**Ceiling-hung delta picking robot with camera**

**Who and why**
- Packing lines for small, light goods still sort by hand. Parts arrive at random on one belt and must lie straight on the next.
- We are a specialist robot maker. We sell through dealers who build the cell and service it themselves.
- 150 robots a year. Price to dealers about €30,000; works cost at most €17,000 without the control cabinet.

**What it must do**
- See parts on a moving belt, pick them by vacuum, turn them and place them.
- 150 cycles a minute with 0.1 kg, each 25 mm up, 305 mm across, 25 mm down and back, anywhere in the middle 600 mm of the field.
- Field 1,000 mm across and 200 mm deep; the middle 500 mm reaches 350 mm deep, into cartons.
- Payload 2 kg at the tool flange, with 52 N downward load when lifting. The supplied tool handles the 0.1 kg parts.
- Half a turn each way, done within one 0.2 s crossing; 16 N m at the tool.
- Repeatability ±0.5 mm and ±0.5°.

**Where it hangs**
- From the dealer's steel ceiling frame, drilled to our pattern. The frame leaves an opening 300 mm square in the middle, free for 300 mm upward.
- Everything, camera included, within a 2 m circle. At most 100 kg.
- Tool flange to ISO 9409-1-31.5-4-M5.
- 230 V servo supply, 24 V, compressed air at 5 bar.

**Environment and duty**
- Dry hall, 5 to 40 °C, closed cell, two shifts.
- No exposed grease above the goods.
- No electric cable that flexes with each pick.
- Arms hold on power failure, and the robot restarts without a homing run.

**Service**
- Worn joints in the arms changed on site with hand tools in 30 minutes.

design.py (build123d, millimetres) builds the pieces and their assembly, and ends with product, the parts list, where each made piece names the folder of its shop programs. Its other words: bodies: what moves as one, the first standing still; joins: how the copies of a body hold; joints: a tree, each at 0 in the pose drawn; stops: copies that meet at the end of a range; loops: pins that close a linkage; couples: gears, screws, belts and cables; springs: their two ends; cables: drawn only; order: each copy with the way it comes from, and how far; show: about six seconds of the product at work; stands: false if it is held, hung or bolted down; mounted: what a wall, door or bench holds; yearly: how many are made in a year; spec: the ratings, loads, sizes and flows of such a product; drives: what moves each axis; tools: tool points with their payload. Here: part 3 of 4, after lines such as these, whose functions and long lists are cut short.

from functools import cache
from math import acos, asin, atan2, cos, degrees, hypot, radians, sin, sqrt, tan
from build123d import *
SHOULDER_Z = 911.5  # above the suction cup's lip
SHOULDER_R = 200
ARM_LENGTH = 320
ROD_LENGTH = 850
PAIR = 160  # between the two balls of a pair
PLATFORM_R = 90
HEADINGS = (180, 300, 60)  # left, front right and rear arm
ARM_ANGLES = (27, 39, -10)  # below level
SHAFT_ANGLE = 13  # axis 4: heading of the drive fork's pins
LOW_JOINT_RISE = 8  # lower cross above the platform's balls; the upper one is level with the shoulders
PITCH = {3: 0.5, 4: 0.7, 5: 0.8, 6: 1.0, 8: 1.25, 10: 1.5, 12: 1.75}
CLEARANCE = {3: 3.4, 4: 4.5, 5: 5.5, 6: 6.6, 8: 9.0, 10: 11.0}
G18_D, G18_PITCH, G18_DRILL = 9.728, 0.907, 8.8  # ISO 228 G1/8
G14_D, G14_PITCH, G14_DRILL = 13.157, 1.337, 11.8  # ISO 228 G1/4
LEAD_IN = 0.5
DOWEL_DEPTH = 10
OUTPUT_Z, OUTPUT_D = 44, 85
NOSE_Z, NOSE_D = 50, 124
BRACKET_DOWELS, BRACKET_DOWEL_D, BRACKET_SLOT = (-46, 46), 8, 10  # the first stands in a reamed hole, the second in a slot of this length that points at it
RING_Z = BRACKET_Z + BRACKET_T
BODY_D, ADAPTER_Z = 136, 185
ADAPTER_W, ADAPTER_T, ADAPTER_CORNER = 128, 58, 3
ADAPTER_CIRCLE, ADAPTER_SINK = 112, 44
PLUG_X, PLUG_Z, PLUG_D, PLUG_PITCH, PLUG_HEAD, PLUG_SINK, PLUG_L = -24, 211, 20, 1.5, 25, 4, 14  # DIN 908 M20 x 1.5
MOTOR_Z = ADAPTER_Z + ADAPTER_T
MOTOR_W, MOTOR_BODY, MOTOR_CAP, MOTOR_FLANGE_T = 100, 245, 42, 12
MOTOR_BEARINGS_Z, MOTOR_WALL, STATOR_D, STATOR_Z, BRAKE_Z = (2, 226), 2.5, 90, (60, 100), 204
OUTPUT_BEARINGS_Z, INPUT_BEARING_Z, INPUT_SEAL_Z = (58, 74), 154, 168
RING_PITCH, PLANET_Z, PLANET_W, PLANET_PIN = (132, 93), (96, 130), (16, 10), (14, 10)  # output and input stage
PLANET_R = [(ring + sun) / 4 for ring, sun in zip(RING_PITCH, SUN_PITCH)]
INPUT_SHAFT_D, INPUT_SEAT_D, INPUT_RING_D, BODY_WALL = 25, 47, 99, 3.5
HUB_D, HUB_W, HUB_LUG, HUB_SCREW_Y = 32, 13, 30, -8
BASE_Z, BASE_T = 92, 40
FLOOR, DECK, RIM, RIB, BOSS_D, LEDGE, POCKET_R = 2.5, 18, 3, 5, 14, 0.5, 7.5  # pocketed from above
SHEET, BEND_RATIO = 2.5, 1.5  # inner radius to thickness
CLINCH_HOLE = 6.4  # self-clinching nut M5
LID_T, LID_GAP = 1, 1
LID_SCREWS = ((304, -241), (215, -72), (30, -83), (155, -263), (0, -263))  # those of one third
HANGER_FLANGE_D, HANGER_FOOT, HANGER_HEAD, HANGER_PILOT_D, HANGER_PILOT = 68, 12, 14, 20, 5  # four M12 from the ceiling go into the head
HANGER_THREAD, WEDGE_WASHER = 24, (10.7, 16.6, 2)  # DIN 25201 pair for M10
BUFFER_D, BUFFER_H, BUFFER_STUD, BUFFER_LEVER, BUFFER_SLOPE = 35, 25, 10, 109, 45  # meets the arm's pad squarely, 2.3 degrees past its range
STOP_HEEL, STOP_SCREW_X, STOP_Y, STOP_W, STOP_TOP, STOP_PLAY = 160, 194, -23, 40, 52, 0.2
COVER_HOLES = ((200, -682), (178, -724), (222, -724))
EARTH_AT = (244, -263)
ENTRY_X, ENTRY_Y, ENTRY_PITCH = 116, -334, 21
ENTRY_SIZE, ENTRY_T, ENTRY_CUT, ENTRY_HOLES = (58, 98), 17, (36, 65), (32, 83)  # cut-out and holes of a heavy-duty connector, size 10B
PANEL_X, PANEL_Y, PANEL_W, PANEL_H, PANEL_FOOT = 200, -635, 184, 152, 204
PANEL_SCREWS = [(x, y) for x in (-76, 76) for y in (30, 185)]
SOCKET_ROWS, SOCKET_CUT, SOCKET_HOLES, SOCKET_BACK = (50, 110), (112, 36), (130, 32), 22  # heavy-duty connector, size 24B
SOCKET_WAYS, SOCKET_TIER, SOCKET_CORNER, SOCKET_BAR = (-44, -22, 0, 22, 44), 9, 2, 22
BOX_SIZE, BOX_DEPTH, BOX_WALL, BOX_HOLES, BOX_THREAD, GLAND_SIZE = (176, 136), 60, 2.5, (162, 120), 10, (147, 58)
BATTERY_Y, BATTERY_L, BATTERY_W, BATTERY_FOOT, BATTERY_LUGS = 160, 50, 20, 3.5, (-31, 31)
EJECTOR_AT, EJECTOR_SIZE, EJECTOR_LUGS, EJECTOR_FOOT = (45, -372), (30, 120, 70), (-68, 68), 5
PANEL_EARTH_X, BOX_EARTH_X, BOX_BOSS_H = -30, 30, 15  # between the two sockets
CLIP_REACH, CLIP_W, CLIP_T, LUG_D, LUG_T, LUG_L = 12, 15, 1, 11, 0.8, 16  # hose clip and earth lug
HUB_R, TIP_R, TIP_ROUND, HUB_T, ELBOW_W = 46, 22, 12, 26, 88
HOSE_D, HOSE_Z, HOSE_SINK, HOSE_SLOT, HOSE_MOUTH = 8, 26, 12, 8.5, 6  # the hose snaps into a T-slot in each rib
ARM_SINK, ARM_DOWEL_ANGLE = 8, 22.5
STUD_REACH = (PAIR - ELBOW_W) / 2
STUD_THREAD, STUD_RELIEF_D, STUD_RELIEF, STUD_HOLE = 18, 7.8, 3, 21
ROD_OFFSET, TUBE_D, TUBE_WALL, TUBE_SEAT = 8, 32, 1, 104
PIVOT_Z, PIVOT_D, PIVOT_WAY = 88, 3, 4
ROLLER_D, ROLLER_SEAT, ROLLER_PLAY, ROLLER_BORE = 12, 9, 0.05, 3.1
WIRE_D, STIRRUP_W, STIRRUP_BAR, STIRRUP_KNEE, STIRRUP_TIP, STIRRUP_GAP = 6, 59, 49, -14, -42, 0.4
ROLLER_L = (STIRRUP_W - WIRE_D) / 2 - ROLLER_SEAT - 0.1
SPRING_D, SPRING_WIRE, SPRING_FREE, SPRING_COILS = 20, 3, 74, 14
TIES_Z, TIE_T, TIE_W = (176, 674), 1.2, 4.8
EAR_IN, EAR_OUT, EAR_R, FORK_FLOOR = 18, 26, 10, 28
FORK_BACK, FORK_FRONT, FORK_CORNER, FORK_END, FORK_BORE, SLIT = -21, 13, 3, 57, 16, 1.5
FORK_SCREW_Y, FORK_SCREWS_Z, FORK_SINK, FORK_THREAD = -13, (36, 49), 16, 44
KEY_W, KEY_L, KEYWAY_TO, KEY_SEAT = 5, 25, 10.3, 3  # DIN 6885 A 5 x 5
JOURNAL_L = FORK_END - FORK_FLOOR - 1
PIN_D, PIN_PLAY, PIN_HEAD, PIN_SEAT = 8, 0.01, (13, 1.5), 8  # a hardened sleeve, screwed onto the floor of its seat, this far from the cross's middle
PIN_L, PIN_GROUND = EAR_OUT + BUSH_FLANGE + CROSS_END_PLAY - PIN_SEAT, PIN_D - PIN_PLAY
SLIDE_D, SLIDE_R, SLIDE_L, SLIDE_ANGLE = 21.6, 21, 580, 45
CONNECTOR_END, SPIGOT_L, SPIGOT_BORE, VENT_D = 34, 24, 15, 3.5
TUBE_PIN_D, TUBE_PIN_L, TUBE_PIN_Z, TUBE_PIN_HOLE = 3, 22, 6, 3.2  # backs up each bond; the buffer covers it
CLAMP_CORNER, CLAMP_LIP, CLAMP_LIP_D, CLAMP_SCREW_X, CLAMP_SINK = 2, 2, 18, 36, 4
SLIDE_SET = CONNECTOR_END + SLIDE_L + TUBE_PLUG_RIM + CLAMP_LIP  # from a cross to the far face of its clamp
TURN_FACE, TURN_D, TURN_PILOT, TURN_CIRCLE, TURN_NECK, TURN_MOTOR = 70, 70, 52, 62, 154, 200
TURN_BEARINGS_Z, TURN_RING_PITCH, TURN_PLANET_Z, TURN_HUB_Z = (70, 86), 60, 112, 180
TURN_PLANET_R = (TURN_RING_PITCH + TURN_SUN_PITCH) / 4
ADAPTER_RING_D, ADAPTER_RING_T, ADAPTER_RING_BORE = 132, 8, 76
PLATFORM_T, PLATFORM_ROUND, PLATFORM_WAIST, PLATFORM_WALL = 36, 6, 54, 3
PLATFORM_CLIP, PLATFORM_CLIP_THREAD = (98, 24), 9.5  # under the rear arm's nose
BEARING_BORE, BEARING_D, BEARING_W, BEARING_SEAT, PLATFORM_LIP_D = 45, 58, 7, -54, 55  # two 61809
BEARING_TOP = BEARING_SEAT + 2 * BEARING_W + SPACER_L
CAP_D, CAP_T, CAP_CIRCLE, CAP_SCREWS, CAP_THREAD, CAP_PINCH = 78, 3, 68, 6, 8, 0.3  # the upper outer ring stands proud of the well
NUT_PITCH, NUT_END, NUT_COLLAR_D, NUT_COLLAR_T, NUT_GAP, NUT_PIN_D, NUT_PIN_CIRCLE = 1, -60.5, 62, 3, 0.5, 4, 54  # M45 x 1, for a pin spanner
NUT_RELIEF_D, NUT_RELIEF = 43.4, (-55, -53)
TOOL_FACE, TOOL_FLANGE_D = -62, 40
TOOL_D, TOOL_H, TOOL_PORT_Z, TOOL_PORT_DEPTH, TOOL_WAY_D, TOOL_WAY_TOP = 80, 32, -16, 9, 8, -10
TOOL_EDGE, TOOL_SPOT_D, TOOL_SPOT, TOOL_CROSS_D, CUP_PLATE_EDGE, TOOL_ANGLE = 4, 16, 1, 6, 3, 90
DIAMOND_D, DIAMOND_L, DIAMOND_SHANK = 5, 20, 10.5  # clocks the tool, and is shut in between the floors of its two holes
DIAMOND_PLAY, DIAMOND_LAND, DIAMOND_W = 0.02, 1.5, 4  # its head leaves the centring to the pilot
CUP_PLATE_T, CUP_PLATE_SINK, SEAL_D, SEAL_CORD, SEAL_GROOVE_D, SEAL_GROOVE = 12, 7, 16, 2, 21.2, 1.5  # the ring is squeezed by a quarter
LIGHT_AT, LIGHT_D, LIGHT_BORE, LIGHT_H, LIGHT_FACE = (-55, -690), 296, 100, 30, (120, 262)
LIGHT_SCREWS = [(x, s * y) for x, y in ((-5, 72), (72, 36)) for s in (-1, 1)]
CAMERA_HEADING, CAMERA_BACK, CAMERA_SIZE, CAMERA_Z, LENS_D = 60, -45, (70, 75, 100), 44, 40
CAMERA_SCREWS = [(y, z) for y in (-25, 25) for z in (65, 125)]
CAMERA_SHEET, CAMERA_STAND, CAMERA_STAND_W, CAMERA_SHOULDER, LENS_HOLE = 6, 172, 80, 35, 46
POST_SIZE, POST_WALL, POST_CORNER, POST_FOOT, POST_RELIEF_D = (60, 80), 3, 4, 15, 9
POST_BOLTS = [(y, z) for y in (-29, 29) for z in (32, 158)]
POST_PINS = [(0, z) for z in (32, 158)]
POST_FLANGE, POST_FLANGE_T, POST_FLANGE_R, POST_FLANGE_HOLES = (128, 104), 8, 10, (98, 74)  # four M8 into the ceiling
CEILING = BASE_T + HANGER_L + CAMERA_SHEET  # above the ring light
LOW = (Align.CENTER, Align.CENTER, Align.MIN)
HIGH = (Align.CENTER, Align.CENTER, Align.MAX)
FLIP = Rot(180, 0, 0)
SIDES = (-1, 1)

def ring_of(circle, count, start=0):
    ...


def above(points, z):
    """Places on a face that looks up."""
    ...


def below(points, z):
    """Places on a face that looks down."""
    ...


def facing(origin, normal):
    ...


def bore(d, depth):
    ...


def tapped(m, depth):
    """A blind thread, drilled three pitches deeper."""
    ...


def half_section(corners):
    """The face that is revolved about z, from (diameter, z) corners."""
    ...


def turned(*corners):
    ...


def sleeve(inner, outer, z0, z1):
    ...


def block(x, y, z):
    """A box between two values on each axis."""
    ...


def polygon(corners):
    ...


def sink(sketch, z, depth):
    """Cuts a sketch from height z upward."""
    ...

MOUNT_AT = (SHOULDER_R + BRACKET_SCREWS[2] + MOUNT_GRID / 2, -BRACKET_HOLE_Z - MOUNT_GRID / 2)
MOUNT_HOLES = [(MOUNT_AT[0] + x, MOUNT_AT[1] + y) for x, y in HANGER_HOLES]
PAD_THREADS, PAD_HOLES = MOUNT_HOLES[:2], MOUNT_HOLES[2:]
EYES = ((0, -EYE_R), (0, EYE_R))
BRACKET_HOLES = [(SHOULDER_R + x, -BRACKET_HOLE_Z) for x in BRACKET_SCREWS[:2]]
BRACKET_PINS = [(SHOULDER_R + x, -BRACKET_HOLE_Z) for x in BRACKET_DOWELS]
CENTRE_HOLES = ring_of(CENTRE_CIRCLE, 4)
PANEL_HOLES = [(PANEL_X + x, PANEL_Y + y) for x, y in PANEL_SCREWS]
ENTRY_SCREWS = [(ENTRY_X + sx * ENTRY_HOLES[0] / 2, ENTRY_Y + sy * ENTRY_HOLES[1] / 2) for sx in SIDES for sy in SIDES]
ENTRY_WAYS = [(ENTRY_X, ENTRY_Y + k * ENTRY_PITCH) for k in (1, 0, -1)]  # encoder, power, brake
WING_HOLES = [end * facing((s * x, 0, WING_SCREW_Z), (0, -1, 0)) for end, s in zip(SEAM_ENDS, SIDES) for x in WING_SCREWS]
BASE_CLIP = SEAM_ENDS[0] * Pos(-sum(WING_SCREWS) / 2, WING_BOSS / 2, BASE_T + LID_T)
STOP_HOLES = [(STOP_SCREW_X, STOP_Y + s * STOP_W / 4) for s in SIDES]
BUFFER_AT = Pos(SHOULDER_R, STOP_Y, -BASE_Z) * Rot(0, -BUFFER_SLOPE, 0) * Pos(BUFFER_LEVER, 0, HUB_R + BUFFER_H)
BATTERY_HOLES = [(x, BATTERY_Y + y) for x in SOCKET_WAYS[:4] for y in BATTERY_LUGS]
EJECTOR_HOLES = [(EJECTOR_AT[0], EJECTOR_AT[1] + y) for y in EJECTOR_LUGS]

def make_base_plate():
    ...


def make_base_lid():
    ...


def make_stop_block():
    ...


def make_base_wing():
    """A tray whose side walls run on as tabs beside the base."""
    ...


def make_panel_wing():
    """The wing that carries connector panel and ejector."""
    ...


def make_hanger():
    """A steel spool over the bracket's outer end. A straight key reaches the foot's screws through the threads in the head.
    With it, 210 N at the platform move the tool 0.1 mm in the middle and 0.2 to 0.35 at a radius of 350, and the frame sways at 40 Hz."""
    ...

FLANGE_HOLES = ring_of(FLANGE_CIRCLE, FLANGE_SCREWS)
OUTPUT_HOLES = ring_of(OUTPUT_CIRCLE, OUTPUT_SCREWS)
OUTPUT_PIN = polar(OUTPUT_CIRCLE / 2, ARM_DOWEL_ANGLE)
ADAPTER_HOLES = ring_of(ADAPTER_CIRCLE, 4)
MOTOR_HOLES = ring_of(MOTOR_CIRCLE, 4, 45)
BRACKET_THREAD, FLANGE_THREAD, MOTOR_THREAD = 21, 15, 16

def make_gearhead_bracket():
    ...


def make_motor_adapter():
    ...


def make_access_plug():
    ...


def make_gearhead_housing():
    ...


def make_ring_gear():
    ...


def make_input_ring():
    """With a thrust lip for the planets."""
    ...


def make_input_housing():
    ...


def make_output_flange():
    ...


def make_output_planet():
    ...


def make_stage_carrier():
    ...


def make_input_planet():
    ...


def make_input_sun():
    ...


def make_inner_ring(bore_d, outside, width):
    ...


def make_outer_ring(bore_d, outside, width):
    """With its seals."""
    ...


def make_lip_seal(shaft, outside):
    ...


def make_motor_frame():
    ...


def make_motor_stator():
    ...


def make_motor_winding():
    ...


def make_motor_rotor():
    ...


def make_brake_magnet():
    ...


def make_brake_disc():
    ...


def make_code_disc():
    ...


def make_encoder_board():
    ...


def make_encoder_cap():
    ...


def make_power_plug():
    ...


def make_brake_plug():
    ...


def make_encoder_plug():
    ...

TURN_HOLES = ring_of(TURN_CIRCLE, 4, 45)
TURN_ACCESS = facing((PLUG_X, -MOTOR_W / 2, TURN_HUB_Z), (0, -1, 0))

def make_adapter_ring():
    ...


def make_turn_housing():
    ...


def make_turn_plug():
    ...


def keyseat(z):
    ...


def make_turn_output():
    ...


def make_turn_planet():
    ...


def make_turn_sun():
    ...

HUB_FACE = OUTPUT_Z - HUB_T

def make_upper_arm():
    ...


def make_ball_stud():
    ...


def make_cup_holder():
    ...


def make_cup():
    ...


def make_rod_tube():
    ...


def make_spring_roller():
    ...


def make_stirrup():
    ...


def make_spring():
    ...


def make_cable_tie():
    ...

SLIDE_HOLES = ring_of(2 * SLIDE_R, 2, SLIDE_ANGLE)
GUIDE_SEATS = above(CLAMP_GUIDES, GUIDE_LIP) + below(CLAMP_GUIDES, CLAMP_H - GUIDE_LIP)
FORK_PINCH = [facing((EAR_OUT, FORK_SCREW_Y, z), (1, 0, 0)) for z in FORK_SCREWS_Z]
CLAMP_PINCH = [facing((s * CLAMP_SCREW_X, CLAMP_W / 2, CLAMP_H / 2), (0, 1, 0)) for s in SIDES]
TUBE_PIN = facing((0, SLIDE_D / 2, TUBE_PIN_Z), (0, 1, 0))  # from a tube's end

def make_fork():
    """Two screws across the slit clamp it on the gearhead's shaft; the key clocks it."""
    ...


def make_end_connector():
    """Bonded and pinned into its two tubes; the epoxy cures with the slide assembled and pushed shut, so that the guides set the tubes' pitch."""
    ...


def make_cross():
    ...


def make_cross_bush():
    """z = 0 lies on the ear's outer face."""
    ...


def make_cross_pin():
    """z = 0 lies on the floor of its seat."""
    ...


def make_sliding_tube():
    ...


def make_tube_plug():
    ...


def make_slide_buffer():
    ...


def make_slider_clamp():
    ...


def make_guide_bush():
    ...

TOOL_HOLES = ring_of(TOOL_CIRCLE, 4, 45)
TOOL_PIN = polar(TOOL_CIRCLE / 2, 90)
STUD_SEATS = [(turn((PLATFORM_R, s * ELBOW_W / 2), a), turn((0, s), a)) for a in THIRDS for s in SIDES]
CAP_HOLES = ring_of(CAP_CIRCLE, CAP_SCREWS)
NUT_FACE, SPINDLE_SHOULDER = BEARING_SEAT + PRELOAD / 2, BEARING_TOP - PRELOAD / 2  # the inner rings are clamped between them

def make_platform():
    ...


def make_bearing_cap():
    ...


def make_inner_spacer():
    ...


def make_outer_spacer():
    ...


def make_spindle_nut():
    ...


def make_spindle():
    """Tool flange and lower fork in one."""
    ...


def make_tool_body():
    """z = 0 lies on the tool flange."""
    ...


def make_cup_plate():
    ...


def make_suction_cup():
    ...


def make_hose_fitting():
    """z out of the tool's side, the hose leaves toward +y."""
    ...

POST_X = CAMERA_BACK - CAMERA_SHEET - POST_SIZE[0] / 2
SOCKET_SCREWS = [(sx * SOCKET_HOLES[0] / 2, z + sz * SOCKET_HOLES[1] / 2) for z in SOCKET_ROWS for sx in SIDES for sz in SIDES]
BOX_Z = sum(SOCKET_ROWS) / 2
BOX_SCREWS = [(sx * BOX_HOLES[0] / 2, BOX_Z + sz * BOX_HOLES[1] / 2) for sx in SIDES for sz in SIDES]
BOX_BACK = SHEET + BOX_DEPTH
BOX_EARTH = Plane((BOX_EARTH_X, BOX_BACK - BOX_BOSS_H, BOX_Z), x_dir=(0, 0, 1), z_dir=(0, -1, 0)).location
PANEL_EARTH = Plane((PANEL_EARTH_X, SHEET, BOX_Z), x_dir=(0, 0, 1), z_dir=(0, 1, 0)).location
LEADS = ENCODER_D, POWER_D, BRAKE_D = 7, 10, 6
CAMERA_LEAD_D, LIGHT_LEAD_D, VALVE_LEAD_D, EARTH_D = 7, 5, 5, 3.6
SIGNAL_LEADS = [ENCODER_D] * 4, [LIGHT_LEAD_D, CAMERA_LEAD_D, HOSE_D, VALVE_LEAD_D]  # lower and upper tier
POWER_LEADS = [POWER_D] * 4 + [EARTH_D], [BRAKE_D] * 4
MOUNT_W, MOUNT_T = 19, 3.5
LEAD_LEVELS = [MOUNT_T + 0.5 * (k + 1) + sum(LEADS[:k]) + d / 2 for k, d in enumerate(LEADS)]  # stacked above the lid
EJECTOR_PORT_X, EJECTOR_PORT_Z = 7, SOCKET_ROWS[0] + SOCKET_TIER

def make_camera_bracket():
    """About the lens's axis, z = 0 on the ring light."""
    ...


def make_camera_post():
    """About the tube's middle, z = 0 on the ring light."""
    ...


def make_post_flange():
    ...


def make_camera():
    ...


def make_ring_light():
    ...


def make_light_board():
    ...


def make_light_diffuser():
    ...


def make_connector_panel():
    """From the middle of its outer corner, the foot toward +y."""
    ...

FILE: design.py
def make_terminal_box():
    """In the panel's frame: the panel closes it, and the sockets' backs open into it."""
    rim, back = Plane.XZ.offset(-SHEET), Plane.XZ.offset(-BOX_BACK)
    with BuildPart() as part:
        with BuildSketch(rim), Locations((0, BOX_Z)):
            RectangleRounded(*BOX_SIZE, 7)
        extrude(amount=-BOX_DEPTH)
        offset(amount=-BOX_WALL, openings=part.faces().sort_by(Axis.Y)[0])
        with BuildSketch(rim), Locations(*BOX_SCREWS):
            Circle(6)
        extrude(amount=-BOX_DEPTH)
        with BuildSketch(back), Locations(*SOCKET_SCREWS):
            Circle(5.5)
        extrude(amount=BOX_BOSS_H)
        with Locations(BOX_EARTH):
            Cylinder(BOSS_D / 2, BOX_BOSS_H, align=HIGH)
            tapped(6, BOX_THREAD)
        with BuildSketch(back), Locations(*[(0, z) for z in SOCKET_ROWS]):
            RectangleRounded(*SOCKET_CUT, SOCKET_CORNER)
        extrude(amount=BOX_WALL, mode=Mode.SUBTRACT)
        with Locations(*[facing((x, SHEET, z), (0, -1, 0)) for x, z in BOX_SCREWS], *[facing((x, BOX_BACK, z), (0, 1, 0)) for x, z in SOCKET_SCREWS]):
            tapped(5, BOX_THREAD)
    return part.part


def make_gland_frame(tiers):
    """On the box's back, its leads along y."""
    with BuildPart() as part:
        with BuildSketch(Plane.XZ):
            RectangleRounded(*GLAND_SIZE, 6)
            with GridLocations(*SOCKET_HOLES, 2, 2):
                Circle(CLEARANCE[5] / 2, mode=Mode.SUBTRACT)
            for s, leads in zip(SIDES, tiers):
                for x, d in zip(SOCKET_WAYS, leads):
                    with Locations((x, s * SOCKET_TIER)):
                        Circle(d / 2 + 0.1, mode=Mode.SUBTRACT)
        extrude(amount=-ENTRY_T)
    return part.part


def make_ejector():
    """Air and cable come in at -y, the vacuum hose leaves at +y."""
    w, length, h = EJECTOR_SIZE
    with BuildPart() as part:
        Box(w, length, h, align=LOW)
        chamfer(part.edges().group_by(Axis.Z)[-1], 2)
        with BuildSketch():
            SlotCenterToCenter(EJECTOR_LUGS[1] - EJECTOR_LUGS[0], 14, rotation=90)
            with Locations(*[(0, y) for y in EJECTOR_LUGS]):
                Circle(CLEARANCE[5] / 2, mode=Mode.SUBTRACT)
        extrude(amount=EJECTOR_FOOT)
        with Locations((0, 0, h)), GridLocations(0, 24, 1, 2):
            Box(w - 6, 16, 12, align=LOW)  # the valves for suction and blow-off
        with Locations((-w / 2, 30, 25)), GridLocations(0, 6, 1, 6):
            Box(8, 3, 30, mode=Mode.SUBTRACT)  # the silencer
        for s in SIDES:
            with Locations(facing((-EJECTOR_PORT_X, s * length / 2, EJECTOR_PORT_Z), (0, s, 0))):
                bore(HOSE_D, 16)
    return part.part


def make_cable_mount():
    """Its tie closes round one motor's three leads, which run along y."""
    with BuildPart() as part:
        with BuildSketch(Plane.XZ):
            for grow, mode in ((TIE_T, Mode.ADD), (0, Mode.SUBTRACT)):
                for d, z in zip(LEADS, LEAD_LEVELS):
                    with Locations((0, z)):
                        Circle(d / 2 + grow, mode=mode)
        extrude(amount=TIE_W / 2, both=True)
        Box(MOUNT_W, MOUNT_W, MOUNT_T, align=LOW)
    return part.part


def make_socket():
    """z out of the panel."""
    w, h = SOCKET_CUT
    with BuildPart() as part:
        with BuildSketch():
            RectangleRounded(SOCKET_HOLES[0] + 12, SOCKET_HOLES[1] + 12, 5)
            with GridLocations(*SOCKET_HOLES, 2, 2):
                Circle(CLEARANCE[4] / 2, mode=Mode.SUBTRACT)
        extrude(amount=5)
        with BuildSketch():
            RectangleRounded(w + 6, h + 6, 5)
        extrude(amount=28)
        with BuildSketch():
            RectangleRounded(w - 1, h - 1, 3)
        extrude(amount=-SOCKET_BACK)
        with BuildSketch(Plane.XZ):  # the bar that the leads are clamped to
            Rectangle(w - 2, SOCKET_BACK + SOCKET_BAR, align=(Align.CENTER, Align.MAX))
            Rectangle(w - 8, SOCKET_BACK + SOCKET_BAR / 2, align=(Align.CENTER, Align.MAX), mode=Mode.SUBTRACT)
        extrude(amount=1.5, both=True)
        with BuildSketch(Plane.XY.offset(28)):
            RectangleRounded(w, h, 3)
            with Locations((w / 2, h / 2)):
                Rectangle(12, 12, mode=Mode.SUBTRACT)  # the key
        extrude(amount=-14, mode=Mode.SUBTRACT)
        with Locations((0, 0, 14)), GridLocations(14, 16, 7, 2):
            Cylinder(1.5, 9, align=LOW)
    return part.part


def make_encoder_battery():
    with BuildPart() as part:
        add(block((-BATTERY_W / 2, BATTERY_W / 2), (-BATTERY_L / 2, BATTERY_L / 2), (0, 26)))
        fillet(part.edges().filter_by(Axis.Y).group_by(Axis.Z)[-1], 6)
        with BuildSketch():
            SlotCenterToCenter(BATTERY_LUGS[1] - BATTERY_LUGS[0], 10, rotation=90)
            with Locations(*[(0, y) for y in BATTERY_LUGS]):
                Circle(CLEARANCE[3] / 2, mode=Mode.SUBTRACT)
        extrude(amount=BATTERY_FOOT)
    return part.part


def make_entry_frame():
    with BuildPart() as part:
        with BuildSketch(), Locations((ENTRY_X, ENTRY_Y)):
            RectangleRounded(*ENTRY_SIZE, 6)
        extrude(amount=-ENTRY_T)
        with Locations(*above(ENTRY_WAYS, -ENTRY_T)):
            Box(ENTRY_PITCH - 1, ENTRY_PITCH - 1, 1, align=HIGH)
        for at, d in zip(ENTRY_WAYS, LEADS):
            with Locations(at):
                bore(d + 0.2, ENTRY_T + 1)
        with Locations(*ENTRY_SCREWS):
            bore(CLEARANCE[5], ENTRY_T)
    return part.part


def make_hose_clip():
    """From its screw; the hose runs along y."""
    r = HOSE_D / 2 + CLIP_T
    with BuildPart() as part:
        with BuildSketch(Plane.XZ):
            Polygon((-6, 0), (CLIP_REACH, 0), (CLIP_REACH, 2 * CLIP_T), (-6, 2 * CLIP_T), align=None)
            with Locations((CLIP_REACH, r)):
                Circle(r)
                Circle(HOSE_D / 2, mode=Mode.SUBTRACT)
        extrude(amount=CLIP_W / 2, both=True)
        Cylinder(CLEARANCE[5] / 2, 2 * CLIP_T, align=LOW, mode=Mode.SUBTRACT)
    return part.part


def make_earth_lug():
    with BuildPart() as part:
        Cylinder(LUG_D / 2, LUG_T, align=LOW)
        add(block((-2, 2), (-LUG_L, 0), (0, LUG_T)))
        with Locations(facing((0, -LUG_L, EARTH_D / 2 + LUG_T - 0.1), (0, 1, 0))):
            Cylinder(EARTH_D / 2 + LUG_T - 0.2, 8, align=LOW)
        Cylinder(CLEARANCE[6] / 2, LUG_T, align=LOW, mode=Mode.SUBTRACT)
    return part.part


def make_lifting_eye():
    with BuildPart() as part:
        add(turned((0, -20), (10, -20), (12, -19), (12, 0), (30, 0), (30, 5), (20, 11), (0, 11)))
        with Locations(Pos(0, 0, 26) * Rot(90, 0, 0)):
            Torus(21, 6)
    return part.part


def make_arm_buffer():
    return turned((0, BUFFER_STUD), (7, BUFFER_STUD), (8, BUFFER_STUD - 0.5), (8, 0), (BUFFER_D, 0), (BUFFER_D, 1 - BUFFER_H), (BUFFER_D - 2, -BUFFER_H), (0, -BUFFER_H))


# ================================================================ standard parts
CAP_HEADS = {3: (5.5, 2.5), 4: (7, 3), 5: (8.5, 4), 6: (10, 5), 8: (13, 6), 10: (16, 8)}  # ISO 4762: head, key
BUTTON_HEADS = {5: (9.5, 2.75, 3), 6: (10.5, 3.3, 4)}  # ISO 7380: head, height, key
LOCK_NUTS = {4: (7, 3.2, 5, 6.8), 6: (10, 5.2, 7, 9.4)}  # ISO 10511: flats, their height, whole height, collar


def screw(m, length, head, key, socket):
    tip = min(0.6, 0.12 * m)
    with BuildPart() as part:
        revolve(half_section([(0, -length), (m - 2 * tip, -length), (m, tip - length), (m, 0), *head, (0, head[-1][1])]), Axis.Z)
        with BuildSketch(Plane.XY.offset(head[-1][1])):
            RegularPolygon(key / 2, 6, major_radius=False)
        extrude(amount=-socket, mode=Mode.SUBTRACT)
    return part.part


@cache
def make_cap_screw(m, length):
    head, key = CAP_HEADS[m]
    return screw(m, length, [(head, 0), (head, 0.9 * m), (head - 0.18 * m, m)], key, 0.55 * m)


@cache
def make_button_screw(m, length):
    head, high, key = BUTTON_HEADS[m]
    return screw(m, length, [(head, 0), (head, 0.15 * high), (0.9 * head, 0.4 * high), (0.7 * head, 0.75 * high), (0.46 * head, high)], key, 0.6 * high)


def make_lock_nut(m):
    flats, body, height, collar = LOCK_NUTS[m]
    with BuildPart() as part:
        with BuildSketch():
            RegularPolygon(flats / 2, 6, major_radius=False)
        extrude(amount=body)
        Cylinder(collar / 2, height, align=LOW)
        Cylinder(m / 2, height, align=LOW, mode=Mode.SUBTRACT)
    return part.part


@cache
def make_clinch_nut():
    return turned((5, -0.9), (CLINCH_HOLE, -0.9), (CLINCH_HOLE, 0), (8.7, 0), (8.7, 2), (5, 2))


@cache
def make_dowel(d, length):
    c = d / 10
    return turned((0, 0), (d - 2 * c, 0), (d, c), (d, length - c), (d - 2 * c, length), (0, length))

def make_diamond_pin():
    """A round shank, and a head that is relieved to two lands along x; it is pressed in with these along the bolt circle."""
    head, c = DIAMOND_D - DIAMOND_PLAY, LEAD_IN
    with BuildPart() as part:
        revolve(half_section([(0, 0), (DIAMOND_D - 2 * c, 0), (DIAMOND_D, c), (DIAMOND_D, DIAMOND_SHANK), (head, DIAMOND_SHANK), (head, DIAMOND_L - c), (head - 2 * c, DIAMOND_L), (0, DIAMOND_L)]), Axis.Z)
        land = sqrt(head**2 - DIAMOND_LAND**2) / 2
        for s in SIDES:
            corners = [(0, DIAMOND_W), (land, DIAMOND_LAND), (DIAMOND_D, DIAMOND_LAND), (DIAMOND_D, 2 * DIAMOND_D)]
            sink(polygon([(x, s * y / 2) for x, y in corners] + [(-x, s * y / 2) for x, y in corners[:0:-1]]), DIAMOND_SHANK, DIAMOND_L)
    return part.part


def make_key():
    with BuildPart() as part:
        extrude(keyseat(0), KEY_W)
    return part.part


def make_o_ring():
    with BuildPart() as part:
        Torus((SEAL_D + SEAL_CORD) / 2, SEAL_CORD / 2)
    return part.part


UP = Vector(0, 0, 1)
CENTRE = Pos(0, 0, SHOULDER_Z)
LEG = [CENTRE * Rot(0, 0, h) for h in HEADINGS]
UNDER = [leg * Pos(0, 0, BASE_Z) for leg in LEG]
DRIVE = [leg * Pos(SHOULDER_R, 0, 0) * Rot(90, 0, 0) for leg in LEG]
ARM = [drive * Rot(0, 0, -q) for drive, q in zip(DRIVE, ARM_ANGLES)]
TURN_DRIVE = CENTRE * Rot(0, 0, HEADINGS[0])
MOTOR = [*[drive * Pos(0, 0, MOTOR_Z) for drive in DRIVE], TURN_DRIVE * Pos(0, 0, TURN_MOTOR)]


def point(place, x=0, y=0, z=0):
    return (place * Pos(x, y, z)).position


def way(place, x=0, y=0, z=1):
    return point(place, x, y, z) - point(place)


def frame(origin, x, z):
    return Plane(origin, x_dir=x, z_dir=z).location


def platform_centre():
    """Where three spheres of the rods' length meet."""
    a, b, c = [point(arm, ARM_LENGTH) - way(leg, PLATFORM_R, 0, 0) for arm, leg in zip(ARM, LEG)]
    u, v = b - a, c - a
    n = u.cross(v)
    middle = a + (n.cross(u) * v.dot(v) + v.cross(n) * u.dot(u)) / (2 * n.dot(n))
    return middle - n.normalized() * sqrt(ROD_LENGTH**2 - (middle - a).length ** 2)


def shoulder_angles(x, y, z):
    """The arms' angles that put the platform's centre there."""
    angles = []
    for drive, leg in zip(DRIVE, LEG):
        d = Vector(x, y, z) + way(leg, PLATFORM_R, 0, 0) - point(drive)
        out = d.dot(way(leg, 1, 0, 0))
        angles.append(degrees(atan2(-d.Z, out) - acos((d.dot(d) + ARM_LENGTH**2 - ROD_LENGTH**2) / (2 * ARM_LENGTH * hypot(out, d.Z)))))
    return angles


WRIST = platform_centre()
PLATFORM = Pos(WRIST) * Rot(0, 0, HEADINGS[0])
SPINDLE = Pos(WRIST) * Rot(0, 0, SHAFT_ANGLE)
TOOL = SPINDLE * Pos(0, 0, TOOL_FACE) * Rot(0, 0, TOOL_ANGLE)
CUP_PLATE = TOOL * Pos(0, 0, -TOOL_H)
FITTING = TOOL * frame((TOOL_D / 2 - TOOL_SPOT, 0, TOOL_PORT_Z), (0, 0, 1), (1, 0, 0))

ROD, ROD_END, STIRRUP, SPRING, STUD, PLATFORM_STUD = [], [], [], [], [], []  # two rods to an arm, the one on the motor's side first
for arm, leg in zip(ARM, LEG):
    across = way(leg, 0, 1, 0)
    elbow, wrist = point(arm, ARM_LENGTH), WRIST + way(leg, PLATFORM_R, 0, 0)
    along = (wrist - elbow).normalized()
    pivot = along.cross(across).normalized()
    for s in SIDES:
        rod = frame(elbow + across * (s * PAIR / 2), pivot.cross(along) * s, along)
        ROD.append(rod)
        ROD_END += [rod, rod * Pos(0, 0, ROD_LENGTH) * FLIP]
        STIRRUP += [frame(point(end, z=PIVOT_Z), across * s, (across * s).cross(pivot)) for end in ROD_END[-2:]]
        STUD.append(frame(elbow + across * (s * PAIR / 2), way(arm, 1, 0, 0), across * -s))
        PLATFORM_STUD.append(frame(wrist + across * (s * PAIR / 2), way(leg, 1, 0, 0), across * -s))
    SPRING += [frame(elbow + along * z, across.cross(pivot), across) for z in (PIVOT_Z, ROD_LENGTH - PIVOT_Z)]

TOP_JOINT, LOW_JOINT = point(CENTRE), WRIST + UP * LOW_JOINT_RISE
SHAFT_L, SHAFT_WAY = (LOW_JOINT - TOP_JOINT).length, (LOW_JOINT - TOP_JOINT).normalized()
FORK_PINS = way(SPINDLE, 1, 0, 0)
SHAFT_PINS = SHAFT_WAY.cross(FORK_PINS).normalized()
TURN_OUTPUT = CENTRE * Rot(0, 0, SHAFT_ANGLE)
FORK = [frame(TOP_JOINT, FORK_PINS, UP), frame(LOW_JOINT, FORK_PINS, -UP)]
CROSS = [frame(at, FORK_PINS, FORK_PINS.cross(SHAFT_PINS)) for at in (TOP_JOINT, LOW_JOINT)]
CONNECTOR = [frame(TOP_JOINT, SHAFT_PINS, SHAFT_WAY), frame(LOW_JOINT, SHAFT_PINS, -SHAFT_WAY)]
SLIDE = [c * Rot(0, 0, a) * Pos(*SLIDE_HOLES[0], CONNECTOR_END) for c in CONNECTOR for a in (0, 180)]
CLAMP = [c * Rot(0, 0, SLIDE_ANGLE) * Pos(0, 0, SLIDE_SET) * FLIP for c in CONNECTOR]
EAR = [fork * facing((s * EAR_OUT, 0, 0), (s, 0, 0)) for pair in zip(FORK, CONNECTOR) for fork in pair for s in SIDES]
LIGHT = UNDER[0] * Pos(*LIGHT_AT, -CAMERA_SHEET) * Rot(0, 0, CAMERA_HEADING)
POST = LIGHT * Pos(POST_X, 0, 0)
PANEL = UNDER[0] * Pos(PANEL_X, PANEL_Y, SHEET)
SOCKET = [PANEL * Pos(0, 0, z) * Rot(90, 0, 0) for z in SOCKET_ROWS]
BATTERY = [PANEL * Pos(x, BATTERY_Y, SHEET) for x in SOCKET_WAYS[:4]]
EJECTOR = UNDER[0] * Pos(*EJECTOR_AT, SHEET)
EARTH = [UNDER[0] * Pos(*EARTH_AT, BASE_T), PANEL * BOX_EARTH, PANEL * PANEL_EARTH]
REAR_NOSE = Pos(WRIST) * Rot(0, 0, HEADINGS[2])
CLIP = [UNDER[0] * BASE_CLIP, REAR_NOSE * Pos(*PLATFORM_CLIP, -PLATFORM_T / 2) * Rot(0, 180, 0)]

LANES = [PANEL_X + x for x in SOCKET_WAYS]
MOTOR_LANES = [LANES[k] for k in (0, 3, 1, 2)]
TRACKS = ([], [(135, 110), (135, -50), (MOTOR_LANES[1], -150)], [(-150, -20), (-45, -146), (120, -146), (MOTOR_LANES[2], -200)], [(140, -105), (MOTOR_LANES[3], -180)])  # from each motor across the lid
MOUNTS = [(135, 70, 0), (135, 0, 0), (10, -146, 90), (75, -146, 90), *[(x, -255, 0) for x in MOTOR_LANES[1:]]]  # on straight runs of the tracks


def each(piece, places, spots=(Pos(),)):
    """A copy at each spot of each place."""
    return [place * spot * piece for place in places for spot in spots]


def at_z(*heights):
    return [Pos(0, 0, z) for z in heights]


if __name__ == "__main__":
    assembly = Compound(children=[
        UNDER[0] * make_base_plate(),  # Base plate-1
        UNDER[0] * Pos(0, 0, BASE_T) * make_base_lid(),  # Base lid-1
        *each(make_button_screw(5, 10), UNDER, above(LID_SCREWS, BASE_T + LID_T)),  # Lid screw
        UNDER[0] * make_panel_wing(),  # Panel wing-1
        *each(make_base_wing(), UNDER[1:]),  # Base wing
        *each(make_button_screw(6, 12), UNDER, [at * Pos(0, 0, SHEET) for at in WING_HOLES]),  # Wing screw
        *each(make_clinch_nut(), UNDER, above([*ENTRY_SCREWS, *COVER_HOLES], SHEET)),  # Clinch nut
        *each(make_clinch_nut(), UNDER[:1], below(PANEL_HOLES + EJECTOR_HOLES, 0)),  # Panel nut
        *each(make_cap_screw(5, 8), UNDER, below(COVER_HOLES[:1], 0)),  # Cover screw
        *each(make_button_screw(5, 10), UNDER, below(COVER_HOLES[1:], 0)),  # Blanking screw
        *each(make_hanger(), UNDER, above([MOUNT_AT], BASE_T)),  # Hanger
        *each(sleeve(*WEDGE_WASHER[:2], 0, WEDGE_WASHER[2]), UNDER, above(MOUNT_HOLES, BASE_T + HANGER_FOOT)),  # Hanger washer
        *each(make_cap_screw(10, 70), UNDER, above(PAD_HOLES, BASE_T + HANGER_FOOT + WEDGE_WASHER[2])),  # Hanger bolt
        *each(make_cap_screw(10, 35), UNDER, above(PAD_THREADS, BASE_T + HANGER_FOOT + WEDGE_WASHER[2])),  # Hanger screw
        *each(make_lifting_eye(), UNDER[:1], above(EYES, BASE_T)),  # Lifting eye
        *each(make_stop_block(), UNDER),  # Stop block
        *each(make_cap_screw(10, 50), UNDER, above(STOP_HOLES, STOP_TOP)),  # Stop screw
        *each(make_arm_buffer(), UNDER, [BUFFER_AT]),  # Arm buffer
        *each(make_gearhead_bracket(), DRIVE),  # Gearhead bracket
        *each(make_cap_screw(10, 35), UNDER, above(BRACKET_HOLES, DECK)),  # Bracket screw
        *each(make_dowel(BRACKET_DOWEL_D, 20), UNDER, above(BRACKET_PINS, -DOWEL_DEPTH)),  # Bracket dowel
        *each(make_gearhead_housing(), DRIVE),  # Gearhead housing
        *each(make_ring_gear(), DRIVE),  # Ring gear
        *each(make_input_housing(), DRIVE),  # Input housing
        *each(make_input_ring(), DRIVE),  # Input ring
        *each(make_output_flange(), ARM),  # Output flange
        *each(make_outer_ring(OUTPUT_D, 110, 13), DRIVE, at_z(*OUTPUT_BEARINGS_Z)),  # Output bearing outer
        *each(make_inner_ring(OUTPUT_D, 110, 13), ARM, at_z(*OUTPUT_BEARINGS_Z)),  # Output bearing inner
        *each(make_lip_seal(OUTPUT_D, 110), DRIVE, at_z(NOSE_Z)),  # Output seal
        *each(make_output_planet(), ARM, above(ring_of(2 * PLANET_R[0], 3), PLANET_Z[0])),  # Output planet
        *each(make_stage_carrier(), DRIVE),  # Stage carrier
        *each(make_input_planet(), DRIVE, above(ring_of(2 * PLANET_R[1], 3), PLANET_Z[1])),  # Input planet
        *each(make_input_sun(), DRIVE),  # Input sun
        *each(make_outer_ring(INPUT_SHAFT_D, INPUT_SEAT_D, 12), DRIVE, at_z(INPUT_BEARING_Z)),  # Input bearing outer
        *each(make_inner_ring(INPUT_SHAFT_D, INPUT_SEAT_D, 12), DRIVE, at_z(INPUT_BEARING_Z)),  # Input bearing inner
        *each(make_lip_seal(INPUT_SHAFT_D, INPUT_SEAT_D), DRIVE, at_z(INPUT_SEAL_Z)),  # Input seal
        *each(make_cap_screw(6, 20), DRIVE, above(FLANGE_HOLES, RING_Z)),  # Gearhead screw
        *each(make_motor_adapter(), DRIVE),  # Motor adapter
        *each(make_cap_screw(6, 25), DRIVE, above(ADAPTER_HOLES, MOTOR_Z - ADAPTER_SINK)),  # Adapter screw
        *each(make_access_plug(), DRIVE, [facing((PLUG_X, PLUG_SINK - ADAPTER_W / 2, PLUG_Z), (0, -1, 0))]),  # Access plug
        *each(make_cap_screw(6, 16), DRIVE, [facing((PLUG_X, HUB_SCREW_Y, PLUG_Z), (0, -1, 0))]),  # Hub screw
        *each(make_cap_screw(6, 16), [TURN_DRIVE], [facing((PLUG_X, HUB_SCREW_Y, TURN_HUB_Z), (0, -1, 0))]),  # Hub screw
        *each(make_motor_frame(), MOTOR),  # Motor frame
        *each(make_motor_stator(), MOTOR),  # Motor stator
        *each(make_motor_winding(), MOTOR),  # Motor winding
        *each(make_motor_rotor(), MOTOR),  # Motor rotor
        *each(make_outer_ring(20, 47, 14), MOTOR, at_z(MOTOR_BEARINGS_Z[0])),  # Front bearing outer
        *each(make_inner_ring(20, 47, 14), MOTOR, at_z(MOTOR_BEARINGS_Z[0])),  # Front bearing inner
        *each(make_outer_ring(15, 35, 11), MOTOR, at_z(MOTOR_BEARINGS_Z[1])),  # Rear bearing outer
        *each(make_inner_ring(15, 35, 11), MOTOR, at_z(MOTOR_BEARINGS_Z[1])),  # Rear bearing inner
        *each(make_brake_magnet(), MOTOR),  # Brake magnet
        *each(make_brake_disc(), MOTOR),  # Brake disc
        *each(make_code_disc(), MOTOR),  # Code disc
        *each(make_encoder_board(), MOTOR),  # Encoder board
        *each(make_encoder_cap(), MOTOR),  # Encoder cap
        *each(make_power_plug(), MOTOR),  # Power plug
        *each(make_brake_plug(), MOTOR),  # Brake plug
        *each(make_encoder_plug(), MOTOR),  # Encoder plug
        *each(make_cap_screw(8, 25), MOTOR, above(MOTOR_HOLES, MOTOR_FLANGE_T)),  # Motor screw
        UNDER[0] * Pos(0, 0, DECK) * make_adapter_ring(),  # Adapter ring-1
        *each(make_cap_screw(6, 16), UNDER[:1], above(CENTRE_HOLES, DECK + ADAPTER_RING_T)),  # Ring screw
        TURN_DRIVE * make_turn_housing(),  # Turn housing-1
        TURN_OUTPUT * make_turn_output(),  # Turn output-1
        *each(make_outer_ring(20, 42, 12), [TURN_DRIVE], at_z(*TURN_BEARINGS_Z)),  # Turn bearing outer
        *each(make_inner_ring(20, 42, 12), [TURN_OUTPUT], at_z(*TURN_BEARINGS_Z)),  # Turn bearing inner
        *each(make_turn_planet(), [TURN_OUTPUT], above(ring_of(2 * TURN_PLANET_R, 3), TURN_PLANET_Z)),  # Turn planet
        TURN_DRIVE * make_turn_sun(),  # Turn sun-1
        TURN_DRIVE * TURN_ACCESS * make_turn_plug(),  # Turn plug-1
        *each(make_button_screw(5, 16), [TURN_DRIVE], below(TURN_HOLES, TURN_FACE - ADAPTER_RING_T)),  # Turn screw
        *each(make_upper_arm(), ARM),  # Upper arm
        *each(make_cap_screw(10, 35), ARM, below(OUTPUT_HOLES, HUB_FACE + ARM_SINK)),  # Arm screw
        *each(make_dowel(6, 20), ARM, above([OUTPUT_PIN], OUTPUT_Z - DOWEL_DEPTH)),  # Arm dowel
        *each(make_ball_stud(), STUD + PLATFORM_STUD),  # Ball stud
        *each(make_rod_tube(), ROD, [Pos(ROD_OFFSET, 0, 0)]),  # Rod tube
        *each(make_cup_holder(), ROD_END),  # Cup holder
        *each(make_cup(), ROD_END, [Rot(0, 90, 0)]),  # Cup
        *each(make_spring_roller(), ROD_END, [facing((0, s * (ROLLER_SEAT + ROLLER_L), PIVOT_Z), (0, -s, 0)) for s in SIDES]),  # Spring roller
        *each(make_stirrup(), STIRRUP),  # Stirrup
        *each(make_dowel(PIVOT_D, STIRRUP_W + WIRE_D), STIRRUP, [facing((0, (STIRRUP_W + WIRE_D) / 2, 0), (0, -1, 0))]),  # Pivot pin
        *each(make_spring(), SPRING),  # Spring
        *each(make_cable_tie(), ROD[5:], at_z(*TIES_Z)),  # Cable tie
        FORK[0] * make_fork(),  # Fork-1
        TURN_OUTPUT * Pos(0, 0, FORK_END - JOURNAL_L / 2) * make_key(),  # Key-1
        *each(make_cap_screw(6, 25), FORK[:1], [at * Pos(0, 0, -FORK_SINK) for at in FORK_PINCH]),  # Fork screw
        *each(make_cross(), CROSS),  # Cross
        *each(make_cross_bush(), EAR),  # Cross bush
        *each(make_cross_pin(), EAR, at_z(PIN_SEAT - EAR_OUT)),  # Cross pin
        *each(make_cap_screw(4, 25), EAR, at_z(PIN_SEAT + PIN_L + PIN_HEAD[1] - EAR_OUT)),  # Cross screw
        *each(make_end_connector(), CONNECTOR),  # End connector
        *each(make_sliding_tube(), SLIDE),  # Sliding tube
        *each(make_tube_plug(), SLIDE, below([(0, 0)], SLIDE_L)),  # Tube plug
        *each(make_dowel(TUBE_PIN_D, TUBE_PIN_L), SLIDE, [TUBE_PIN * Pos(0, 0, -(SLIDE_D + TUBE_PIN_L) / 2)]),  # Tube pin
        *each(make_slide_buffer(), SLIDE),  # Slide buffer
        *each(make_slider_clamp(), CLAMP),  # Slider clamp
        *each(make_cap_screw(5, 20), CLAMP, [at * Pos(0, 0, -CLAMP_SINK) for at in CLAMP_PINCH]),  # Clamp screw
        *each(make_guide_bush(), CLAMP, GUIDE_SEATS),  # Guide bush
        PLATFORM * make_platform(),  # Platform-1
        *each(make_outer_ring(BEARING_BORE, BEARING_D, BEARING_W), [PLATFORM], at_z(BEARING_SEAT, BEARING_TOP - BEARING_W)),  # Spindle bearing outer
        *each(make_inner_ring(BEARING_BORE, BEARING_D, BEARING_W), [SPINDLE], at_z(NUT_FACE, SPINDLE_SHOULDER - BEARING_W)),  # Spindle bearing inner
        PLATFORM * Pos(0, 0, BEARING_SEAT + BEARING_W) * make_outer_spacer(),  # Outer spacer-1
        SPINDLE * Pos(0, 0, NUT_FACE + BEARING_W) * make_inner_spacer(),  # Inner spacer-1
        PLATFORM * Pos(0, 0, BEARING_TOP) * make_bearing_cap(),  # Bearing cap-1
        *each(make_cap_screw(4, 10), [PLATFORM], above(CAP_HOLES, BEARING_TOP + CAP_T)),  # Cap screw
        SPINDLE * make_spindle_nut(),  # Spindle nut-1
        SPINDLE * make_spindle(),  # Spindle-1
        TOOL * make_tool_body(),  # Tool body-1
        TOOL * Pos(*TOOL_PIN, -DIAMOND_SHANK) * make_diamond_pin(),  # Tool dowel-1
        CUP_PLATE * make_cup_plate(),  # Cup plate-1
        CUP_PLATE * Pos(0, 0, SEAL_GROOVE / 2) * make_o_ring(),  # Tool seal-1
        *each(make_cap_screw(5, 45), [CUP_PLATE], below(TOOL_HOLES, CUP_PLATE_SINK - CUP_PLATE_T)),  # Tool screw
        CUP_PLATE * Pos(0, 0, -CUP_PLATE_T) * make_suction_cup(),  # Suction cup-1
        FITTING * make_hose_fitting(),  # Hose fitting-1
        LIGHT * make_camera_bracket(),  # Camera bracket-1
        POST * make_camera_post(),  # Camera post-1
        POST * Pos(0, 0, CEILING - POST_FLANGE_T) * make_post_flange(),  # Post flange-1
        *each(make_dowel(5, 12), [LIGHT], [facing((CAMERA_BACK, y, z), (-1, 0, 0)) for y, z in POST_PINS]),  # Post dowel
        *each(make_cap_screw(6, 80), [LIGHT], [facing((CAMERA_BACK, y, z), (1, 0, 0)) for y, z in POST_BOLTS]),  # Camera bracket screw
        *each(make_lock_nut(6), [POST], [facing((-POST_SIZE[0] / 2, y, z), (-1, 0, 0)) for y, z in POST_BOLTS]),  # Post nut
        LIGHT * make_camera(),  # Camera-1
        *each(make_cap_screw(4, 12), [LIGHT], [facing((CAMERA_BACK - CAMERA_SHEET, y, z), (-1, 0, 0)) for y, z in CAMERA_SCREWS]),  # Camera screw
        LIGHT * make_ring_light(),  # Ring light-1
        LIGHT * make_light_board(),  # Light board-1
        LIGHT * make_light_diffuser(),  # Light diffuser-1
        *each(make_cap_screw(5, 12), [LIGHT], above(LIGHT_SCREWS, CAMERA_SHEET)),  # Light screw
        *each(make_entry_frame(), UNDER),  # Entry frame
        *each(make_cap_screw(5, 25), UNDER, below(ENTRY_SCREWS, -ENTRY_T)),  # Entry screw
        *each(make_hose_clip(), CLIP),  # Hose clip
        *each(make_button_screw(5, 10), CLIP, at_z(2 * CLIP_T)),  # Clip screw
        *each(make_cable_mount(), UNDER[:1], [Pos(x, y, BASE_T + LID_T) * Rot(0, 0, a) for x, y, a in MOUNTS]),  # Cable mount
        EJECTOR * make_ejector(),  # Ejector-1
        *each(make_cap_screw(5, 12), UNDER[:1], above(EJECTOR_HOLES, SHEET + EJECTOR_FOOT)),  # Ejector screw
        *each(sleeve(6.4, LUG_D, 0, LUG_T), EARTH),  # Earth washer
        *each(make_earth_lug(), EARTH, at_z(LUG_T)),  # Earth lug
        *each(make_cap_screw(6, 10), EARTH[:2], at_z(2 * LUG_T)),  # Earth screw
        EARTH[2] * Pos(0, 0, -SHEET) * FLIP * make_cap_screw(6, 16),  # Earth stud-1
        EARTH[2] * Pos(0, 0, 2 * LUG_T) * make_lock_nut(6),  # Earth nut-1
        PANEL * make_connector_panel(),  # Connector panel-1
        *each(make_cap_screw(5, 12), [PANEL], above(PANEL_SCREWS, SHEET)),  # Panel screw
        SOCKET[0] * make_socket(),  # Signal socket-1
        SOCKET[1] * make_socket(),  # Power socket-1
        *each(make_cap_screw(4, 14), [PANEL], [facing((x, -5, z), (0, -1, 0)) for x, z in SOCKET_SCREWS]),  # Socket screw
        *each(make_lock_nut(4), [PANEL], [facing((x, SHEET, z), (0, 1, 0)) for x, z in SOCKET_SCREWS]),  # Socket nut
        PANEL * make_terminal_box(),  # Terminal box-1
        *each(make_button_screw(5, 10), [PANEL], [facing((x, 0, z), (0, -1, 0)) for x, z in BOX_SCREWS]),  # Box screw
        PANEL * Pos(0, BOX_BACK, SOCKET_ROWS[0]) * make_gland_frame(SIGNAL_LEADS),  # Signal gland-1
        PANEL * Pos(0, BOX_BACK, SOCKET_ROWS[1]) * make_gland_frame(POWER_LEADS),  # Power gland-1
        *each(make_cap_screw(5, 25), [PANEL], [facing((x, BOX_BACK + ENTRY_T, z), (0, 1, 0)) for x, z in SOCKET_SCREWS]),  # Gland screw
        *each(make_encoder_battery(), BATTERY),  # Encoder battery
        *each(make_cap_screw(3, 6), [PANEL], above(BATTERY_HOLES, SHEET + BATTERY_FOOT)),  # Battery screw
    ])


# ================================================================ the product
BLACK, BRIGHT, STAINLESS = "black anodised", "aluminium", "stainless steel"
ALLOY, SHEET_ALLOY, HOLDER_PLASTIC = "aluminium 6061-T6", "aluminium 5052-H32", "PBT-GF30"
SERVO = "AC servo motor 230 V 1000 W 3000 rpm, 3.18 N m, with 24 V holding brake, 17-bit absolute encoder and mating plugs"
GEARHEAD = "planetary gearbox 31:1, two stages, flange output, 300 N m peak"
TURN_GEARHEAD = "planetary gearbox 10:1, size 70, keyed shaft, with motor flange"
RING_LIGHT = "red LED ring light 24 V 18 W"
SPINDLE_BEARING = "sealed ball bearing 61809-2RS"


def made(name, material, finish, **more):
    return {name: {"folder": name.lower().replace(" ", "_"), "material": material, "finish": finish, **more}}


def bought(name, what, material, finish, grams, **more):
    return {name: {"bought": what, "material": material, "finish": finish, "grams": grams, **more}}


def thread(d, pitch, start, end, male=False):
    return {"male": male, "d": d, "pitch": pitch, "from": list(start), "to": list(end)}


def threads(m, points, z0, z1):
    return [thread(m, PITCH[m], (x, y, z0), (x, y, z1)) for x, y in points]


def hub_thread(z):
    return [thread(6, PITCH[6], (PLUG_X, SLIT / 2, z), (PLUG_X, -HUB_SCREW_Y, z))]


def copies(name, count=1, k=0):
    """The k-th set of so many copies."""
    return [f"{name}-{k * count + n + 1}" for n in range(count)]


def one(name, k=0):
    return f"{name}-{k + 1}"


def sets(counts, k):
    return [copy for name, count in counts.items() for copy in copies(name, count, k)]


def put(what, come_from=None, travel=40):
    return {"put": what if isinstance(what, list) else [what], **({"from": come_from, "travel": travel} if come_from is not None else {})}


pieces = {
    **made("Base plate", ALLOY, BLACK),
    **made("Base lid", SHEET_ALLOY, BLACK),
    **made("Base wing", SHEET_ALLOY, BLACK),
    **made("Panel wing", SHEET_ALLOY, BLACK),
    **made("Stop block", ALLOY, BLACK),
    **made("Hanger", "steel C45", "black paint"),
    **made("Gearhead bracket", ALLOY, BLACK),
    **made("Motor adapter", ALLOY, BRIGHT),
    **made("Adapter ring", ALLOY, BLACK),
    **made("Upper arm", ALLOY, BLACK, threads=[t for s in SIDES for t in threads(10, [(ARM_LENGTH, 0)], s * ELBOW_W / 2, s * (ELBOW_W / 2 - STUD_HOLE))]),
    **made("Ball stud", "stainless steel 420", STAINLESS, threads=[thread(10, PITCH[10], (0, 0, STUD_REACH + STUD_RELIEF), (0, 0, STUD_REACH + STUD_THREAD), True)]),
    **made("Cup holder", HOLDER_PLASTIC, "black plastic"),
    **made("Cup", "acetal (POM)", "light grey plastic"),
    **made("Spring roller", "acetal (POM)", "black plastic"),
    **made("Stirrup", "stainless steel 304", STAINLESS),
    **made("Fork", ALLOY, "dark grey anodised"),
    **made("Cross", "stainless steel 303", STAINLESS),

    **made("Cross pin", "stainless steel 420", STAINLESS),
    **made("End connector", ALLOY, "dark grey anodised"),
    **made("Sliding tube", "titanium grade 2", BLACK),
    **made("Tube plug", ALLOY, BRIGHT),
    **made("Slider clamp", ALLOY, BRIGHT),
    **made("Guide bush", "acetal (POM)", "white plastic"),
    **made("Platform", ALLOY, BLACK, threads=[thread(10, PITCH[10], (x, y, 0), (x - u * STUD_HOLE, y - v * STUD_HOLE, 0)) for (x, y), (u, v) in STUD_SEATS]),
    **made("Spindle", ALLOY, "dark grey anodised", threads=[thread(BEARING_BORE, NUT_PITCH, (0, 0, NUT_END), (0, 0, NUT_RELIEF[0]), True)]),
    **made("Spindle nut", "stainless steel 303", STAINLESS, threads=[thread(BEARING_BORE, NUT_PITCH, (0, 0, NUT_FACE), (0, 0, NUT_END))]),
    **made("Inner spacer", ALLOY, BRIGHT),
    **made("Outer spacer", ALLOY, BRIGHT),
    **made("Bearing cap", SHEET_ALLOY, BLACK),
    **made("Tool body", ALLOY, BLACK),
    **made("Cup plate", ALLOY, BRIGHT),
    **made("Camera bracket", SHEET_ALLOY, BLACK),
    **made("Camera post", "aluminium 6063-T6", BLACK),
    **made("Post flange", SHEET_ALLOY, BLACK),
    **made("Connector panel", SHEET_ALLOY, BLACK),
    # a gearhead weighs 4.7 kg
    **bought("Gearhead housing", GEARHEAD, "aluminium", BRIGHT, 550),
    **bought("Input ring", GEARHEAD, "steel", "steel", 91),
    **bought("Ring gear", GEARHEAD, "steel", "#1560d8 paint", 610),
    **bought("Input housing", GEARHEAD, "aluminium", BRIGHT, 590, threads=threads(6, ADAPTER_HOLES, ADAPTER_Z, ADAPTER_Z - 14)),
    **bought("Output flange", GEARHEAD, "steel", "steel", 1145, threads=threads(10, OUTPUT_HOLES, OUTPUT_Z, OUTPUT_Z + 21)),
    **bought("Output bearing outer", GEARHEAD, "steel", "steel", 174),
    **bought("Output bearing inner", GEARHEAD, "steel", "steel", 114),
    **bought("Output seal", GEARHEAD, "rubber FKM", "black rubber", 24),
    **bought("Output planet", GEARHEAD, "steel", "steel", 129),
    **bought("Stage carrier", GEARHEAD, "steel", "steel", 238),
    **bought("Input planet", GEARHEAD, "steel", "steel", 53),
    **bought("Input sun", GEARHEAD, "steel", "blackened steel", 234, threads=hub_thread(PLUG_Z)),
    **bought("Input bearing outer", GEARHEAD, "steel", "steel", 56),
    **bought("Input bearing inner", GEARHEAD, "steel", "steel", 30),
    **bought("Input seal", GEARHEAD, "rubber FKM", "black rubber", 8),
    # a motor weighs 4.6 kg
    **bought("Motor frame", SERVO, "aluminium", BRIGHT, 1080),
    **bought("Motor stator", SERVO, "steel", "steel", 1050),
    **bought("Motor winding", SERVO, "copper", "copper", 535),
    **bought("Motor rotor", SERVO, "steel", "steel", 1065),
    **bought("Front bearing outer", SERVO, "steel", "steel", 78),
    **bought("Front bearing inner", SERVO, "steel", "steel", 36),
    **bought("Rear bearing outer", SERVO, "steel", "steel", 34),
    **bought("Rear bearing inner", SERVO, "steel", "steel", 16),
    **bought("Brake magnet", SERVO, "steel", "blackened steel", 360),
    **bought("Brake disc", SERVO, "steel", "dark grey paint", 64),
    **bought("Code disc", SERVO, "glass", "chrome", 10),
    **bought("Encoder board", SERVO, "FR4", "green plastic", 20),
    **bought("Encoder cap", SERVO, "PBT-GF30", "#2c2e33 plastic", 125),
    **bought("Power plug", SERVO, "PBT-GF30", "black plastic", 50),
    **bought("Brake plug", SERVO, "PBT-GF30", "black plastic", 25),
    **bought("Encoder plug", SERVO, "PBT-GF30", "black plastic", 60),
    # the axis 4 gearhead weighs 1.8 kg
    **bought("Turn housing", TURN_GEARHEAD, "aluminium", BRIGHT, 955, threads=threads(5, TURN_HOLES, TURN_FACE, TURN_FACE + 12) + threads(8, MOTOR_HOLES, TURN_MOTOR, TURN_MOTOR - MOTOR_THREAD)),
    **bought("Turn output", TURN_GEARHEAD, "steel", "steel", 325),
    **bought("Turn bearing outer", TURN_GEARHEAD, "steel", "steel", 50),
    **bought("Turn bearing inner", TURN_GEARHEAD, "steel", "steel", 20),
    **bought("Turn planet", TURN_GEARHEAD, "steel", "steel", 62),
    **bought("Turn sun", TURN_GEARHEAD, "steel", "blackened steel", 190, threads=hub_thread(TURN_HUB_Z)),
    **bought("Turn plug", "polyethylene push-in plug for a 13 mm hole", "HDPE", "black plastic", 0.5),
    **bought("Access plug", "screw plug DIN 908 M20x1.5", "steel", "zinc steel", 42, threads=[thread(PLUG_D, PLUG_PITCH, (0, 0, 0), (0, 0, -PLUG_L), True)]),
    **bought("Rod tube", "carbon-fibre tube 32 x 30 x 641, ground", "carbon fibre", "#141416 plastic", 94),
    **bought("Spring", f"tension spring {SPRING_WIRE} x {SPRING_D} x {SPRING_FREE} free, two hooks, 10.3 N/mm, 200 N as fitted", "stainless spring steel 301", STAINLESS, 48),
    **bought("Pivot pin", "hardened stainless dowel pin ISO 8734 C1, 3 x 65", "stainless steel 420", STAINLESS, 3.6),
    **bought("Tool dowel", "diamond locating pin 5 x 20, hardened stainless, round m6 shank 10.5 long, relieved head 4.98", "stainless steel 420", STAINLESS, 2.6),
    **bought("Cable tie", "double-loop cable tie 4.8 x 200", "PA6", "black plastic", 2, flexible=True),
    **bought("Cable mount", "self-adhesive tie mount 19 x 19 with cable tie", "PA6", "black plastic", 2),
    **bought("Hose clip", "P-clip DIN 3016 8 x 15 for M5", "stainless steel 304", STAINLESS, 6),
    **bought("Earth lug", "crimp ring terminal DIN 46234 6-2.5", "copper", "tin", 2),
    **bought("Earth washer", "serrated lock washer DIN 6798 A 6.4", "spring steel", "zinc steel", 0.4),
    **bought("Key", "parallel key DIN 6885 A 5x5x25", "steel", "steel", 4.7),
    **bought("Hanger washer", "wedge-locking washer pair DIN 25201 for M10", "steel", "zinc steel", 1.7),
    **bought("Cross bush", "flanged polymer plain bearing ISO 3547 8x10x7.5", "acetal (POM)", "light grey plastic", 0.5),
    **bought("Slide buffer", "buffer ring of cellular polyurethane, 600 kg/m3, 21 x 29 x 12", "TPU", "light grey rubber", 2.3),
    **bought("Spindle bearing outer", SPINDLE_BEARING, "steel", "steel", 23),
    **bought("Spindle bearing inner", SPINDLE_BEARING, "steel", "steel", 17),
    **bought("Suction cup", "bellows suction cup 40 mm with G1/4 stud", "silicone", "#3f5f98 rubber", 25, threads=[thread(G14_D, G14_PITCH, (0, 0, 0), (0, 0, 8), True)]),
    **bought("Hose fitting", "swivelling push-in elbow G1/8 with sealing ring, for 8 mm hose", "brass", "dark grey plastic", 14, threads=[thread(G18_D, G18_PITCH, (0, 0, 0), (0, 0, -7), True)]),
    **bought("Camera", "smart vision sensor 24 V 11 W with lens", "aluminium", "light grey paint", 520, threads=[thread(4, PITCH[4], (CAMERA_BACK, y, z), (CAMERA_BACK + 9, y, z)) for y, z in CAMERA_SCREWS]),
    **bought("Ring light", RING_LIGHT, "aluminium", "#5a1014 paint", 610, threads=threads(5, LIGHT_SCREWS, 0, -9)),
    **bought("Light board", RING_LIGHT, "FR4", "white plastic", 120),
    **bought("Light diffuser", RING_LIGHT, "PC", "#ff9a2a plastic", 100),
